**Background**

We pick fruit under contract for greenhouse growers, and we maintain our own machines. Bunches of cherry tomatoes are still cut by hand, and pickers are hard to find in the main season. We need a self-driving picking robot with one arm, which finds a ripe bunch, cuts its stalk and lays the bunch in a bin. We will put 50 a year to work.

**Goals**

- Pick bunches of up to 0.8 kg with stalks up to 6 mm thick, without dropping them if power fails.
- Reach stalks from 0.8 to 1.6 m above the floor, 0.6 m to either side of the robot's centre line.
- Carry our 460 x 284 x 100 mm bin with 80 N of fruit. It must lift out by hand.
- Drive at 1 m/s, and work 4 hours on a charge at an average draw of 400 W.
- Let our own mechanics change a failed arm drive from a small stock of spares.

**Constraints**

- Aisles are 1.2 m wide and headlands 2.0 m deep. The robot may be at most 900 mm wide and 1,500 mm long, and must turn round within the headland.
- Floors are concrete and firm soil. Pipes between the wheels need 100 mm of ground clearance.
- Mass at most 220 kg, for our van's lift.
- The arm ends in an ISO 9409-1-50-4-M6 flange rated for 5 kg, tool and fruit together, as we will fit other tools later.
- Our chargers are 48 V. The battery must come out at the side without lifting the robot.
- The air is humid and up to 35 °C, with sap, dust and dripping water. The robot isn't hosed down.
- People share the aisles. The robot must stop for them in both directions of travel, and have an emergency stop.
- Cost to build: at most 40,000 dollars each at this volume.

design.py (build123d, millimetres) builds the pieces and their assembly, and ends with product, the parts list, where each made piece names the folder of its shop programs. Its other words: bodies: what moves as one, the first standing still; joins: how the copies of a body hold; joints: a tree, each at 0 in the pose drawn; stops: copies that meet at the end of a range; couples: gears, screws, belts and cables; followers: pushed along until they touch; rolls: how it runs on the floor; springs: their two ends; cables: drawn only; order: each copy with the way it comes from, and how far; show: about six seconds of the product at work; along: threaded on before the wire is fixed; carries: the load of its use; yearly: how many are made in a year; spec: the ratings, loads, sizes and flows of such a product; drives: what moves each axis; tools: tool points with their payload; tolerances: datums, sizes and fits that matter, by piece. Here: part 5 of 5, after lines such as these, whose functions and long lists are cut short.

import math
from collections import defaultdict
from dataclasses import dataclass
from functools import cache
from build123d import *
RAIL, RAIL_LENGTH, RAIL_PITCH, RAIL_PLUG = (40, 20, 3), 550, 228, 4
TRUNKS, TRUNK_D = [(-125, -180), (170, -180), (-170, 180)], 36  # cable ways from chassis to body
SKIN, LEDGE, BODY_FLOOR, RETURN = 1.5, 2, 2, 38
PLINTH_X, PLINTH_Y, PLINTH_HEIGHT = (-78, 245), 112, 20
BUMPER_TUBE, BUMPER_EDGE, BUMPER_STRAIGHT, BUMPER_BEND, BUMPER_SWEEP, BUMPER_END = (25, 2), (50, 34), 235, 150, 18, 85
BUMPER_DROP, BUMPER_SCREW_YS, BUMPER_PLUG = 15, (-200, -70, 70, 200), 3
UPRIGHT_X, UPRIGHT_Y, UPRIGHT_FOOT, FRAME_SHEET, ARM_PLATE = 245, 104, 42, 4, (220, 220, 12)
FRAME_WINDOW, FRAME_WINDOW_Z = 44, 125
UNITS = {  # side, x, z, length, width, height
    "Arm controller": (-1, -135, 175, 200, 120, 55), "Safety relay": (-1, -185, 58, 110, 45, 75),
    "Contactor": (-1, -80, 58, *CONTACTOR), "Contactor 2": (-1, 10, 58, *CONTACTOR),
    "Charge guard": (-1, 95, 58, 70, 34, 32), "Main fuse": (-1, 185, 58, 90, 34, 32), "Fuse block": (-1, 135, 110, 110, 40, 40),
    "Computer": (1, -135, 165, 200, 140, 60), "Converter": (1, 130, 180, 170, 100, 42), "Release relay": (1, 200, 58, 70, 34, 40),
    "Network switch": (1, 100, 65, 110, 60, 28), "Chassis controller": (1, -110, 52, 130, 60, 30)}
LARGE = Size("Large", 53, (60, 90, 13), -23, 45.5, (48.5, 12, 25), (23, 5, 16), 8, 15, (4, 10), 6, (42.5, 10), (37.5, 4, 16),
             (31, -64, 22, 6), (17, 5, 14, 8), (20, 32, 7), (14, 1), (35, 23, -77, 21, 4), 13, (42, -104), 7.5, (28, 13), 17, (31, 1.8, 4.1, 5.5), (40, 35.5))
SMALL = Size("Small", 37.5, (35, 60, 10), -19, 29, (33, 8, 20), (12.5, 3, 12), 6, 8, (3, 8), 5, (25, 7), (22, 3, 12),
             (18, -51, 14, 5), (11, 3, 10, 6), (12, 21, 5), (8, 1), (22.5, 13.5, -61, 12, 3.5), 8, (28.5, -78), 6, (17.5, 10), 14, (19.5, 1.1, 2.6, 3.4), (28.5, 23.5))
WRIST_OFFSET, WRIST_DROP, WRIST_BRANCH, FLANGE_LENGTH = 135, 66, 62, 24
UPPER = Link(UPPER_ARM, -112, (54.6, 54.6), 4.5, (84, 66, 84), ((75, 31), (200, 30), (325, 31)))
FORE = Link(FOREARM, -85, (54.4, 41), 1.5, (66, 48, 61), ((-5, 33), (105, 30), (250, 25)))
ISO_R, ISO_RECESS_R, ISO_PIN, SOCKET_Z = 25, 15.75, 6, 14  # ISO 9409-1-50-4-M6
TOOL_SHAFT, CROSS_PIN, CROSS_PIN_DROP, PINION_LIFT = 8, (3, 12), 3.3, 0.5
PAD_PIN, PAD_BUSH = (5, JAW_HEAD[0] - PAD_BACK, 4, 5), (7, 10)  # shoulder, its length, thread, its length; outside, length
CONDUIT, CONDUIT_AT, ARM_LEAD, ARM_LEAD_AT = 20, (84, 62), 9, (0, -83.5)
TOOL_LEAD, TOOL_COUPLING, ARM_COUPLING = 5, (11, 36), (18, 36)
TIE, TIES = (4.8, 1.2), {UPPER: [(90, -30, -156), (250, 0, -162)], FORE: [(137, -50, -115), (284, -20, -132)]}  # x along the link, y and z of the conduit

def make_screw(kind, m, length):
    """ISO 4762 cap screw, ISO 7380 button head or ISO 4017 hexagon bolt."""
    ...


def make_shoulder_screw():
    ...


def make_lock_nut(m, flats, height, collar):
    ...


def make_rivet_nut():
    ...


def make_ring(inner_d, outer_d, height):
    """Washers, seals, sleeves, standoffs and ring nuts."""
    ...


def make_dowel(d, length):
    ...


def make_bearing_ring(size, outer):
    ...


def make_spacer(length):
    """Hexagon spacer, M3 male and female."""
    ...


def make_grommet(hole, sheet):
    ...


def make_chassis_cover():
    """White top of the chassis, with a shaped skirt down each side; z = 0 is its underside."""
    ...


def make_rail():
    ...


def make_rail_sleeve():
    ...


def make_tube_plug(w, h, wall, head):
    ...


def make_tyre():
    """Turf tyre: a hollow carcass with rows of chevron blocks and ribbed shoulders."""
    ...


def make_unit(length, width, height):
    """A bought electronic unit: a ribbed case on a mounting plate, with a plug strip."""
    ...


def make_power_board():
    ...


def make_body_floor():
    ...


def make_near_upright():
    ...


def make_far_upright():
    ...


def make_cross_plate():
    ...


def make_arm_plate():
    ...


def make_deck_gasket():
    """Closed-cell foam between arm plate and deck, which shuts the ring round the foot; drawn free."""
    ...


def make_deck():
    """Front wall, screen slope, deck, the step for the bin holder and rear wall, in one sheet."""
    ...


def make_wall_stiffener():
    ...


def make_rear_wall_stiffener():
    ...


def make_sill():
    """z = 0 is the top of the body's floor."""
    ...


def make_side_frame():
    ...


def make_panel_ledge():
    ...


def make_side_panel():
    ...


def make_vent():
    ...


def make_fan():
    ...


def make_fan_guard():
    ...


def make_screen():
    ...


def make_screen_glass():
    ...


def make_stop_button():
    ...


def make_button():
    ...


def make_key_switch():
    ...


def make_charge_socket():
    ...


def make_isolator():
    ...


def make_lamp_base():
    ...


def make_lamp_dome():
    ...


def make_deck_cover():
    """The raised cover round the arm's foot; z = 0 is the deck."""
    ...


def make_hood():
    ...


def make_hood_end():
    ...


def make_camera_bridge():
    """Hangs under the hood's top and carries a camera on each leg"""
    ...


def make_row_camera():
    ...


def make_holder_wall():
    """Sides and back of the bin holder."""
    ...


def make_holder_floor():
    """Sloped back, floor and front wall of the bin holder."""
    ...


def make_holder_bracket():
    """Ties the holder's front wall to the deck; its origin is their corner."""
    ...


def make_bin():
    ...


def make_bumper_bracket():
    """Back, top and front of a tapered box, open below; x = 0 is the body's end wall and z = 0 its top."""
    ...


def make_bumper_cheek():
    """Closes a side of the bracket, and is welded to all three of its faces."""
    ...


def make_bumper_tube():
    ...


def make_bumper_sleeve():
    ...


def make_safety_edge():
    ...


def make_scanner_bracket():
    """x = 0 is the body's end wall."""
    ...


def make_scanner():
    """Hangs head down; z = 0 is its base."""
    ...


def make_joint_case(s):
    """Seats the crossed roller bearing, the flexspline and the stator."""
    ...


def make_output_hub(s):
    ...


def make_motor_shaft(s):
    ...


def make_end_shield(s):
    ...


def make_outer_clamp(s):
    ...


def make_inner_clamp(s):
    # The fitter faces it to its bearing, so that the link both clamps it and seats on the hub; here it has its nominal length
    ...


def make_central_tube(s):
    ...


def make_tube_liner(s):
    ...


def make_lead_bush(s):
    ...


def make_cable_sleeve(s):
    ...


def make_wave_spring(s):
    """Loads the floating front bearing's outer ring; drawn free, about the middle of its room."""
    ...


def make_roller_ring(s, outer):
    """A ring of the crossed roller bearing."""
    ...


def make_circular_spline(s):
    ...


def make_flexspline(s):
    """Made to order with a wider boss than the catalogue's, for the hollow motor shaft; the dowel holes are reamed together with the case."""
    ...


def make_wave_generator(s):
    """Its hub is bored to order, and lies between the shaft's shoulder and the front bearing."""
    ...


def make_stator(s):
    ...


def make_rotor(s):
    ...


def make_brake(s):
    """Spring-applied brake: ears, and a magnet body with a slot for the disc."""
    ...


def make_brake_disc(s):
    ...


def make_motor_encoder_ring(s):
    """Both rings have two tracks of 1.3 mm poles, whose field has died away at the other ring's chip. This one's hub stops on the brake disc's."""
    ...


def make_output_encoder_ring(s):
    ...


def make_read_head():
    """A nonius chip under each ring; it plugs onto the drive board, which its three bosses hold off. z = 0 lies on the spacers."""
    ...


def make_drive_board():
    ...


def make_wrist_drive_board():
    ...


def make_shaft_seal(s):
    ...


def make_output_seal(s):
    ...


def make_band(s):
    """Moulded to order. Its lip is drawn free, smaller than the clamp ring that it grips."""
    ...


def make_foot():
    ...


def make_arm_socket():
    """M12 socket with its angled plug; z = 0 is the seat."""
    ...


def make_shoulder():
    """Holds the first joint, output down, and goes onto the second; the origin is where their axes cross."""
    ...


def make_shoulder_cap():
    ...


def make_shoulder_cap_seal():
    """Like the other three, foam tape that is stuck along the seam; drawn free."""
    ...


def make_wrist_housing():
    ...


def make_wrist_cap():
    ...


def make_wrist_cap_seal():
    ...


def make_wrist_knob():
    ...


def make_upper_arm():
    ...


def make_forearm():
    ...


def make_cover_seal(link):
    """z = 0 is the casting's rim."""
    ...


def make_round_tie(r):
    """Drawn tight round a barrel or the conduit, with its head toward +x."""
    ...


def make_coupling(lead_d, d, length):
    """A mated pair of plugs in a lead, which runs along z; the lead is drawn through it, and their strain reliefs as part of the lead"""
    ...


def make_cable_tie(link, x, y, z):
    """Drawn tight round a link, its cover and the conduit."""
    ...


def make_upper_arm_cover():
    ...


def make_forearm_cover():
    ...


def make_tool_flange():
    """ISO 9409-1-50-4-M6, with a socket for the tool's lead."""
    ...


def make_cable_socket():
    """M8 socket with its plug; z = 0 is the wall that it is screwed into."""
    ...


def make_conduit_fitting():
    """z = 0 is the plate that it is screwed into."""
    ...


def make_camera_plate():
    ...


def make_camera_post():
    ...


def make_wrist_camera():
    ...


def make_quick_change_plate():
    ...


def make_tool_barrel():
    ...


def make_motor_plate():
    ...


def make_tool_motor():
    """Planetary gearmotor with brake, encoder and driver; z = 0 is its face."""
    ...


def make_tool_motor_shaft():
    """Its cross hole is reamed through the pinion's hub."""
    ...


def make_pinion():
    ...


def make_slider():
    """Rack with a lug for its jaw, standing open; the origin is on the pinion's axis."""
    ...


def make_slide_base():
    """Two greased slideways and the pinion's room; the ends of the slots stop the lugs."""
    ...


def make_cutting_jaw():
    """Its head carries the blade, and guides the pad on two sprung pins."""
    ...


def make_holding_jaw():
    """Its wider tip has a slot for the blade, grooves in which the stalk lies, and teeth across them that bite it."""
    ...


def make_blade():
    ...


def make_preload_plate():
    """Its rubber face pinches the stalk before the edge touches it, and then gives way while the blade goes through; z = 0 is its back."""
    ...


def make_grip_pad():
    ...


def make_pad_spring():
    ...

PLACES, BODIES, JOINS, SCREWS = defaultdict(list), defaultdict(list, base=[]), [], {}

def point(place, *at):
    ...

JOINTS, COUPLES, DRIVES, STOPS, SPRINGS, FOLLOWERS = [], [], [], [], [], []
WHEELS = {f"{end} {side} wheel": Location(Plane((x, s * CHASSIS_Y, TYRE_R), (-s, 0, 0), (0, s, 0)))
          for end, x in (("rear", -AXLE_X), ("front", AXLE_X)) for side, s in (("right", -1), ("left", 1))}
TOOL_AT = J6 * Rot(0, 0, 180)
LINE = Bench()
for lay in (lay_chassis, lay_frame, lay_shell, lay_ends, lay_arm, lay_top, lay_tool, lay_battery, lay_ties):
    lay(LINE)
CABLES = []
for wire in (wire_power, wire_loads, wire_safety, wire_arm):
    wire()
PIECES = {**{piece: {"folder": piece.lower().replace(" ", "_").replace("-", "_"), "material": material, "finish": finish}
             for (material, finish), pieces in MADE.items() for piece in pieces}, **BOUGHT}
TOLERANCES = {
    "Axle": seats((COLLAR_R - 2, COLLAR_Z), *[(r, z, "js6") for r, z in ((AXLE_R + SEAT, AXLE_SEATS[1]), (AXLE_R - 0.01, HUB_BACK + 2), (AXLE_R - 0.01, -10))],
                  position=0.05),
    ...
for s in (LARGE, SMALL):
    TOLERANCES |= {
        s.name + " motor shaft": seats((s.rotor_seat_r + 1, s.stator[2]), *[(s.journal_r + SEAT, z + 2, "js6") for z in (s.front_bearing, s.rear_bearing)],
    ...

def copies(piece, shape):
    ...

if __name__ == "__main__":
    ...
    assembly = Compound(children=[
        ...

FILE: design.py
        *copies("Tyre", make_tyre()),  # Tyre
        *copies("Wheel nut", make_lock_nut(10, 16, 8.4, 3)),  # Wheel nut
        *copies("Chassis cover", make_chassis_cover()),  # Chassis cover
        *copies("Cover grommet", make_grommet(TRUNK_D, SKIN)),  # Cover grommet
        *copies("Body floor", make_body_floor()),  # Body floor
        *copies("Rail", make_rail()),  # Rail
        *copies("Rivet nut", make_rivet_nut()),  # Rivet nut

        *copies("Rail plug", make_tube_plug(*RAIL, RAIL_PLUG)),  # Rail plug
        *copies("Rail sleeve", make_rail_sleeve()),  # Rail sleeve
        *copies("Grommet", make_grommet(TRUNK_D, BODY_FLOOR)),  # Grommet
        *copies("Arm plate", make_arm_plate()),  # Arm plate
        *copies("Near upright", make_near_upright()),  # Near upright
        *copies("Far upright", make_far_upright()),  # Far upright
        *copies("Cross plate", make_cross_plate()),  # Cross plate
        *copies("Foot dowel", make_dowel(6, 16)),  # Foot dowel
        *copies("Frame grommet", make_grommet(FRAME_WINDOW, FRAME_SHEET)),  # Frame grommet
        *copies("Conduit fitting", make_conduit_fitting()),  # Conduit fitting
        *copies("Lead grommet", make_grommet(14, ARM_PLATE[2])),  # Lead grommet
        *copies("Deck gasket", make_deck_gasket()),  # Deck gasket
        *copies("Arm controller", make_unit(*UNITS["Arm controller"][3:])),  # Arm controller
        *copies("Safety relay", make_unit(*UNITS["Safety relay"][3:])),  # Safety relay
        *copies("Contactor", make_unit(*UNITS["Contactor"][3:])),  # Contactor
        *copies("Main fuse", make_unit(*UNITS["Main fuse"][3:])),  # Main fuse
        *copies("Charge guard", make_unit(*UNITS["Charge guard"][3:])),  # Charge guard
        *copies("Fuse block", make_unit(*UNITS["Fuse block"][3:])),  # Fuse block
        *copies("Release relay", make_unit(*UNITS["Release relay"][3:])),  # Release relay
        *copies("Computer", make_unit(*UNITS["Computer"][3:])),  # Computer
        *copies("Converter", make_unit(*UNITS["Converter"][3:])),  # Converter
        *copies("Network switch", make_unit(*UNITS["Network switch"][3:])),  # Network switch
        *copies("Chassis controller", make_unit(*UNITS["Chassis controller"][3:])),  # Chassis controller
        *copies("Spacer 10", make_spacer(10)),  # Spacer 10
        *copies("Power board", make_power_board()),  # Power board
        *copies("Deck", make_deck()),  # Deck
        *copies("Panel ledge", make_panel_ledge()),  # Panel ledge
        *copies("Side frame", make_side_frame()),  # Side frame
        *copies("Wall stiffener", make_wall_stiffener()),  # Wall stiffener
        *copies("Rear wall stiffener", make_rear_wall_stiffener()),  # Rear wall stiffener
        *copies("Sill", make_sill()),  # Sill
        *copies("Standoff", make_ring(4, 7.1, PLINTH_HEIGHT)),  # Standoff
        *copies("Wall grommet", make_grommet(14, SKIN)),  # Wall grommet
        *copies("Touchscreen", make_screen()),  # Touchscreen
        *copies("Touchscreen glass", make_screen_glass()),  # Touchscreen glass
        *copies("Signal lamp", make_lamp_base()),  # Signal lamp
        *copies("Signal lamp dome", make_lamp_dome()),  # Signal lamp dome
        *copies("Ring nut", make_ring(22, 28, 4)),  # Ring nut
        *copies("Emergency stop button", make_stop_button()),  # Emergency stop button
        *copies("Key switch", make_key_switch()),  # Key switch
        *copies("Green button", make_button()),  # Green button
        *copies("Amber button", make_button()),  # Amber button
        *copies("Red button", make_button()),  # Red button
        *copies("Charge socket", make_charge_socket()),  # Charge socket
        *copies("Isolator", make_isolator()),  # Isolator
        *copies("Deck cover", make_deck_cover()),  # Deck cover
        *copies("Scanner bracket", make_scanner_bracket()),  # Scanner bracket
        *copies("Laser scanner", make_scanner()),  # Laser scanner
        *copies("Bumper bracket", make_bumper_bracket()),  # Bumper bracket
        *copies("Bumper cheek", make_bumper_cheek()),  # Bumper cheek
        *copies("Bumper plug", make_tube_plug(BUMPER_TUBE[0], *BUMPER_TUBE, BUMPER_PLUG)),  # Bumper plug
        *copies("Bumper tube", make_bumper_tube()),  # Bumper tube
        *copies("Bumper sleeve", make_bumper_sleeve()),  # Bumper sleeve
        *copies("Safety edge", make_safety_edge()),  # Safety edge
        *copies("Upper arm", make_upper_arm()),  # Upper arm
        *copies("Large joint case", make_joint_case(LARGE)),  # Large joint case
        *copies("Large stator", make_stator(LARGE)),  # Large stator
        *copies("Large motor shaft", make_motor_shaft(LARGE)),  # Large motor shaft
        *copies("Large rotor", make_rotor(LARGE)),  # Large rotor
        *copies("Large shaft bearing inner ring", make_bearing_ring(LARGE.bearing, False)),  # Large shaft bearing inner ring
        *copies("Large shaft bearing outer ring", make_bearing_ring(LARGE.bearing, True)),  # Large shaft bearing outer ring
        *copies("Large end shield", make_end_shield(LARGE)),  # Large end shield
        *copies("Large lead bush", make_lead_bush(LARGE)),  # Large lead bush
        *copies("Large flexspline", make_flexspline(LARGE)),  # Large flexspline
        *copies("Large shaft seal", make_shaft_seal(LARGE)),  # Large shaft seal
        *copies("Large wave generator", make_wave_generator(LARGE)),  # Large wave generator
        *copies("Large output hub", make_output_hub(LARGE)),  # Large output hub
        *copies("Large central tube", make_central_tube(LARGE)),  # Large central tube
        *copies("Large tube liner", make_tube_liner(LARGE)),  # Large tube liner
        *copies("Large circular spline", make_circular_spline(LARGE)),  # Large circular spline
        *copies("Large crossed roller bearing inner ring", make_roller_ring(LARGE, False)),  # Large crossed roller bearing inner ring
        *copies("Large crossed roller bearing outer ring", make_roller_ring(LARGE, True)),  # Large crossed roller bearing outer ring
        *copies("Large inner clamp ring", make_inner_clamp(LARGE)),  # Large inner clamp ring
        *copies("Large dowel", make_dowel(*LARGE.dowel)),  # Large dowel
        *copies("Large outer clamp ring", make_outer_clamp(LARGE)),  # Large outer clamp ring
        *copies("Large output seal", make_output_seal(LARGE)),  # Large output seal
        *copies("Large brake", make_brake(LARGE)),  # Large brake
        *copies("Large brake disc", make_brake_disc(LARGE)),  # Large brake disc
        *copies("Large motor encoder ring", make_motor_encoder_ring(LARGE)),  # Large motor encoder ring
        *copies("Large output encoder ring", make_output_encoder_ring(LARGE)),  # Large output encoder ring
        *copies("Large wave spring", make_wave_spring(LARGE)),  # Large wave spring
        *copies("Large cable sleeve", make_cable_sleeve(LARGE)),  # Large cable sleeve
        *copies("Spacer 17", make_spacer(17)),  # Spacer 17
        *copies("Read head", make_read_head()),  # Read head
        *copies("Drive board", make_drive_board()),  # Drive board
        *copies("Large blue band", make_band(LARGE)),  # Large blue band
        *copies("Shoulder", make_shoulder()),  # Shoulder
        *copies("Foot", make_foot()),  # Foot
        *copies("Arm socket", make_arm_socket()),  # Arm socket
        *copies("Forearm", make_forearm()),  # Forearm
        *copies("Small joint case", make_joint_case(SMALL)),  # Small joint case
        *copies("Small stator", make_stator(SMALL)),  # Small stator
        *copies("Small motor shaft", make_motor_shaft(SMALL)),  # Small motor shaft
        *copies("Small rotor", make_rotor(SMALL)),  # Small rotor
        *copies("Small shaft bearing inner ring", make_bearing_ring(SMALL.bearing, False)),  # Small shaft bearing inner ring
        *copies("Small shaft bearing outer ring", make_bearing_ring(SMALL.bearing, True)),  # Small shaft bearing outer ring
        *copies("Small end shield", make_end_shield(SMALL)),  # Small end shield
        *copies("Small lead bush", make_lead_bush(SMALL)),  # Small lead bush
        *copies("Small flexspline", make_flexspline(SMALL)),  # Small flexspline
        *copies("Small shaft seal", make_shaft_seal(SMALL)),  # Small shaft seal
        *copies("Small wave generator", make_wave_generator(SMALL)),  # Small wave generator
        *copies("Small output hub", make_output_hub(SMALL)),  # Small output hub
        *copies("Small central tube", make_central_tube(SMALL)),  # Small central tube
        *copies("Small tube liner", make_tube_liner(SMALL)),  # Small tube liner
        *copies("Small circular spline", make_circular_spline(SMALL)),  # Small circular spline
        *copies("Small crossed roller bearing inner ring", make_roller_ring(SMALL, False)),  # Small crossed roller bearing inner ring
        *copies("Small crossed roller bearing outer ring", make_roller_ring(SMALL, True)),  # Small crossed roller bearing outer ring
        *copies("Small inner clamp ring", make_inner_clamp(SMALL)),  # Small inner clamp ring
        *copies("Small dowel", make_dowel(*SMALL.dowel)),  # Small dowel
        *copies("Small outer clamp ring", make_outer_clamp(SMALL)),  # Small outer clamp ring
        *copies("Small output seal", make_output_seal(SMALL)),  # Small output seal
        *copies("Small brake", make_brake(SMALL)),  # Small brake
        *copies("Small brake disc", make_brake_disc(SMALL)),  # Small brake disc
        *copies("Small motor encoder ring", make_motor_encoder_ring(SMALL)),  # Small motor encoder ring
        *copies("Small output encoder ring", make_output_encoder_ring(SMALL)),  # Small output encoder ring
        *copies("Small wave spring", make_wave_spring(SMALL)),  # Small wave spring
        *copies("Small cable sleeve", make_cable_sleeve(SMALL)),  # Small cable sleeve
        *copies("Spacer 14", make_spacer(14)),  # Spacer 14
        *copies("Wrist drive board", make_wrist_drive_board()),  # Wrist drive board
        *copies("Small white band", make_band(SMALL)),  # Small white band
        *copies("Wrist housing", make_wrist_housing()),  # Wrist housing
        *copies("Small blue band", make_band(SMALL)),  # Small blue band
        *copies("Tool flange", make_tool_flange()),  # Tool flange
        *copies("Tool socket", make_cable_socket()),  # Tool socket
        *copies("Shoulder cap", make_shoulder_cap()),  # Shoulder cap
        *copies("Shoulder cap seal", make_shoulder_cap_seal()),  # Shoulder cap seal
        *copies("Wrist cap", make_wrist_cap()),  # Wrist cap
        *copies("Wrist cap seal", make_wrist_cap_seal()),  # Wrist cap seal
        *copies("Wrist knob", make_wrist_knob()),  # Wrist knob
        *copies("Spacer 28", make_spacer(28)),  # Spacer 28
        *copies("Upper arm cover", make_upper_arm_cover()),  # Upper arm cover
        *copies("Forearm cover", make_forearm_cover()),  # Forearm cover
        *copies("Upper arm cover seal", make_cover_seal(UPPER)),  # Upper arm cover seal
        *copies("Forearm cover seal", make_cover_seal(FORE)),  # Forearm cover seal
        *copies("Holder floor", make_holder_floor()),  # Holder floor
        *copies("Holder wall", make_holder_wall()),  # Holder wall
        *copies("Holder bracket", make_holder_bracket()),  # Holder bracket
        *copies("Camera hood", make_hood()),  # Camera hood
        *copies("Camera bridge", make_camera_bridge()),  # Camera bridge
        *copies("Hood end", make_hood_end()),  # Hood end
        *copies("Row camera", make_row_camera()),  # Row camera
        *copies("Side panel", make_side_panel()),  # Side panel
        *copies("Vent", make_vent()),  # Vent
        *copies("Fan", make_fan()),  # Fan
        *copies("Fan guard", make_fan_guard()),  # Fan guard
        *copies("Bin", make_bin()),  # Bin
        *copies("Tool dowel", make_dowel(ISO_PIN, 20)),  # Tool dowel
        *copies("Camera plate", make_camera_plate()),  # Camera plate
        *copies("Camera post", make_camera_post()),  # Camera post
        *copies("Wrist camera", make_wrist_camera()),  # Wrist camera
        *copies("Quick-change plate", make_quick_change_plate()),  # Quick-change plate
        *copies("Motor plate", make_motor_plate()),  # Motor plate
        *copies("Tool motor", make_tool_motor()),  # Tool motor
        *copies("Tool motor shaft", make_tool_motor_shaft()),  # Tool motor shaft
        *copies("Pinion", make_pinion()),  # Pinion
        *copies("Cross pin", make_dowel(*CROSS_PIN)),  # Cross pin
        *copies("Tool barrel", make_tool_barrel()),  # Tool barrel
        *copies("Slider", make_slider()),  # Slider
        *copies("Slide base", make_slide_base()),  # Slide base
        *copies("Cutting jaw", make_cutting_jaw()),  # Cutting jaw
        *copies("Holding jaw", make_holding_jaw()),  # Holding jaw
        *copies("Blade", make_blade()),  # Blade
        *copies("Preload plate", make_preload_plate()),  # Preload plate
        *copies("Grip pad", make_grip_pad()),  # Grip pad
        *copies("Pad spring", make_pad_spring()),  # Pad spring
        *copies("Pad bush", make_ring(PAD_PIN[0] + 0.04, *PAD_BUSH)),  # Pad bush
        *copies("Shoulder screw", make_shoulder_screw()),  # Shoulder screw
        *copies("Cable tie 1", make_cable_tie(UPPER, *TIES[UPPER][0])),  # Cable tie 1
        *copies("Cable tie 2", make_cable_tie(UPPER, *TIES[UPPER][1])),  # Cable tie 2
        *copies("Cable tie 3", make_cable_tie(FORE, *TIES[FORE][0])),  # Cable tie 3
        *copies("Cable tie 4", make_cable_tie(FORE, *TIES[FORE][1])),  # Cable tie 4
        *copies("Shoulder tie", make_round_tie(LARGE.r)),  # Shoulder tie
        *copies("Conduit tie", make_round_tie(CONDUIT / 2)),  # Conduit tie
        *copies("Arm lead coupling", make_coupling(ARM_LEAD, *ARM_COUPLING)),  # Arm lead coupling
        *copies("Tool lead coupling", make_coupling(TOOL_LEAD, *TOOL_COUPLING)),  # Tool lead coupling
        *copies("Hexagon bolt M8x12", make_screw("ISO4017", 8, 12)),  # Hexagon bolt M8x12
        *copies("Cap screw M3x6", make_screw("ISO4762", 3, 6)),  # Cap screw M3x6
        *copies("Cap screw M3x8", make_screw("ISO4762", 3, 8)),  # Cap screw M3x8
        *copies("Cap screw M3x8 with thread lock", make_screw("ISO4762", 3, 8)),  # Cap screw M3x8 with thread lock
        *copies("Cap screw M3x10", make_screw("ISO4762", 3, 10)),  # Cap screw M3x10
        *copies("Cap screw M3x10 with thread lock", make_screw("ISO4762", 3, 10)),  # Cap screw M3x10 with thread lock
        *copies("Cap screw M3x12 with thread lock", make_screw("ISO4762", 3, 12)),  # Cap screw M3x12 with thread lock
        *copies("Cap screw M3x14 with thread lock", make_screw("ISO4762", 3, 14)),  # Cap screw M3x14 with thread lock
        *copies("Cap screw M3x20 with thread lock", make_screw("ISO4762", 3, 20)),  # Cap screw M3x20 with thread lock
        *copies("Cap screw M3x25 with thread lock", make_screw("ISO4762", 3, 25)),  # Cap screw M3x25 with thread lock
        *copies("Cap screw M3x45 with thread lock", make_screw("ISO4762", 3, 45)),  # Cap screw M3x45 with thread lock
        *copies("Cap screw M4x6", make_screw("ISO4762", 4, 6)),  # Cap screw M4x6
        *copies("Cap screw M4x8", make_screw("ISO4762", 4, 8)),  # Cap screw M4x8
        *copies("Cap screw M4x16 with thread lock", make_screw("ISO4762", 4, 16)),  # Cap screw M4x16 with thread lock
        *copies("Cap screw M4x45 with thread lock", make_screw("ISO4762", 4, 45)),  # Cap screw M4x45 with thread lock
        *copies("Cap screw M5x14 with thread lock", make_screw("ISO4762", 5, 14)),  # Cap screw M5x14 with thread lock
        *copies("Cap screw M5x16 with thread lock", make_screw("ISO4762", 5, 16)),  # Cap screw M5x16 with thread lock
        *copies("Cap screw M6x12 with thread lock", make_screw("ISO4762", 6, 12)),  # Cap screw M6x12 with thread lock
        *copies("Cap screw M6x25 with thread lock", make_screw("ISO4762", 6, 25)),  # Cap screw M6x25 with thread lock
        *copies("Cap screw M8x20 with thread lock", make_screw("ISO4762", 8, 20)),  # Cap screw M8x20 with thread lock
        *copies("Cap screw M8x25 with thread lock", make_screw("ISO4762", 8, 25)),  # Cap screw M8x25 with thread lock
        *copies("Cap screw M8x40 with thread lock", make_screw("ISO4762", 8, 40)),  # Cap screw M8x40 with thread lock
        *copies("Cap screw M8x60 with thread lock", make_screw("ISO4762", 8, 60)),  # Cap screw M8x60 with thread lock
        *copies("Cap screw M10x30 with thread lock", make_screw("ISO4762", 10, 30)),  # Cap screw M10x30 with thread lock
        *copies("Button screw M3x8 with thread lock", make_screw("ISO7380", 3, 8)),  # Button screw M3x8 with thread lock
        *copies("Button screw M3x8", make_screw("ISO7380", 3, 8)),  # Button screw M3x8
        *copies("Button screw M3x25 with thread lock", make_screw("ISO7380", 3, 25)),  # Button screw M3x25 with thread lock
        *copies("Button screw M4x6", make_screw("ISO7380", 4, 6)),  # Button screw M4x6
        *copies("Button screw M4x10", make_screw("ISO7380", 4, 10)),  # Button screw M4x10
        *copies("Button screw M4x35", make_screw("ISO7380", 4, 35)),  # Button screw M4x35
        *copies("Button screw M5x12 with thread lock", make_screw("ISO7380", 5, 12)),  # Button screw M5x12 with thread lock
        *copies("Button screw M5x35 with thread lock", make_screw("ISO7380", 5, 35)),  # Button screw M5x35 with thread lock
        *copies("Button screw M6x16 with thread lock", make_screw("ISO7380", 6, 16)),  # Button screw M6x16 with thread lock
    ])

product = {
    "name": "Greenhouse fruit picking robot with a six-axis arm on a four-wheel base",
    "yearly": 50,
    "pieces": PIECES,
    "bodies": dict(BODIES),
    "joins": JOINS,
    "joints": sorted(JOINTS, key=lambda joint: joint["name"] if joint["name"][0] == "J" else "Z"),
    "couples": COUPLES,
    "stops": STOPS,
    "springs": SPRINGS,
    "followers": FOLLOWERS,
    "drives": DRIVES,
    "tools": [{"on": "Tool flange-1", "at": point(TOOL_AT, 0, 0, FLANGE_LENGTH), "payload_kg": 5}],
    "rolls": {"along": [1, 0, 0], "wheels": [[name, f"Tyre-{k}"] for k, name in enumerate(WHEELS, 1)]},
    "carries": [{"on": ["Bin-1"], "newtons": 80}],
    # Rails
    #   48 V, 60 A: battery, main fuse, isolator, two contactors in series, fuse block; from there two wheel drivers (30 A each) and the arm controller (15 A).
    #   The charging socket reaches the main fuse through the charge guard's 15 A fuse and diode, so its pins are dead.
    #   The converter is fed ahead of the contactors, and has its own fuse.
    #   48 V arm bus with CAN, 12 A lasting and 24 A for a second, limited by the arm controller, which slows a move that would ask more: foot socket,
    #   the six drive boards in a chain through the hollow shafts, tool socket. Each wrist board has a 4 A fuse for what lies beyond it.
    #   Each cartridge's onward lead is threaded with bare ends and soldered on the bench, so no plug passes a shaft; it plugs into the next board.
    #   24 V, 10 A: converter, then the power board's nine fused outlets: computer, network switch, chassis controller, safety relay with both scanners,
    #   touchscreen, two fans, the arm controller's logic, release relay. 5 V: the computer's USB ports, for the three cameras.
    # Each arm motor (large: 9 A lasting, 12 A peak; small: 2 and 5 A) and brake plugs into its own drive board, on which sits the read head of the encoder rings.
    # The arm controller stays awake through a stop and stores each joint's turn; without the bus the brakes hold, so no turn is lost.
    # Each wheel motor has one cable for phases, encoder and brake to its driver; the chassis controller leads these by CAN,
    # and has the lamp and the red button. The tool's motor has its driver and brake inside.
    # Stop button, key switch, both edges and both scanners' fields (0.6 m before the bumpers and as wide as the aisle; the base stops from 1 m/s in 0.2 m)
    # are two-channel inputs of the safety relay. It drops both contactors, watches their mirror contacts and tells both controllers:
    # all drives lose their supply and all brakes close, until the green button resets it.
    # With the key at service, the amber button, while it is held, mutes edges and scanners for backing off at creep speed; with the stop button down,
    # it closes the release relay instead, which lifts the wheels' brakes, and an arm joint's at a time, without drive power.
    "cables": CABLES,
    "tolerances": TOLERANCES,
    "order": LINE.steps,
    "show": [
        {"move": {"roll": 400}, "seconds": 1.2},
        {"move": {"J1 base": 85, "J2 shoulder": 12, "J3 elbow": 20, "J4 wrist 1": 95, "J5 wrist 2": -20, "J6 wrist 3": 90}, "seconds": 1.6},
        {"move": {"J2 shoulder": -28, "J3 elbow": -30, "J4 wrist 1": 88, "J5 wrist 2": 0}, "seconds": 0.9},
        {"move": {"pinion": 76}, "seconds": 0.5},
        {"move": {"J1 base": 14, "J2 shoulder": 8, "J3 elbow": 12, "J4 wrist 1": 0, "J6 wrist 3": 0}, "seconds": 1.6},
        {"move": {"pinion": 0}, "seconds": 0.5}],
    "spec": {"grams": 180000,
             "size": [1360, 785, None], "volts": 48, "watts": 400, "run_hours": 4, "mates": [["Tool flange-1", "PCD 50"]]},
}
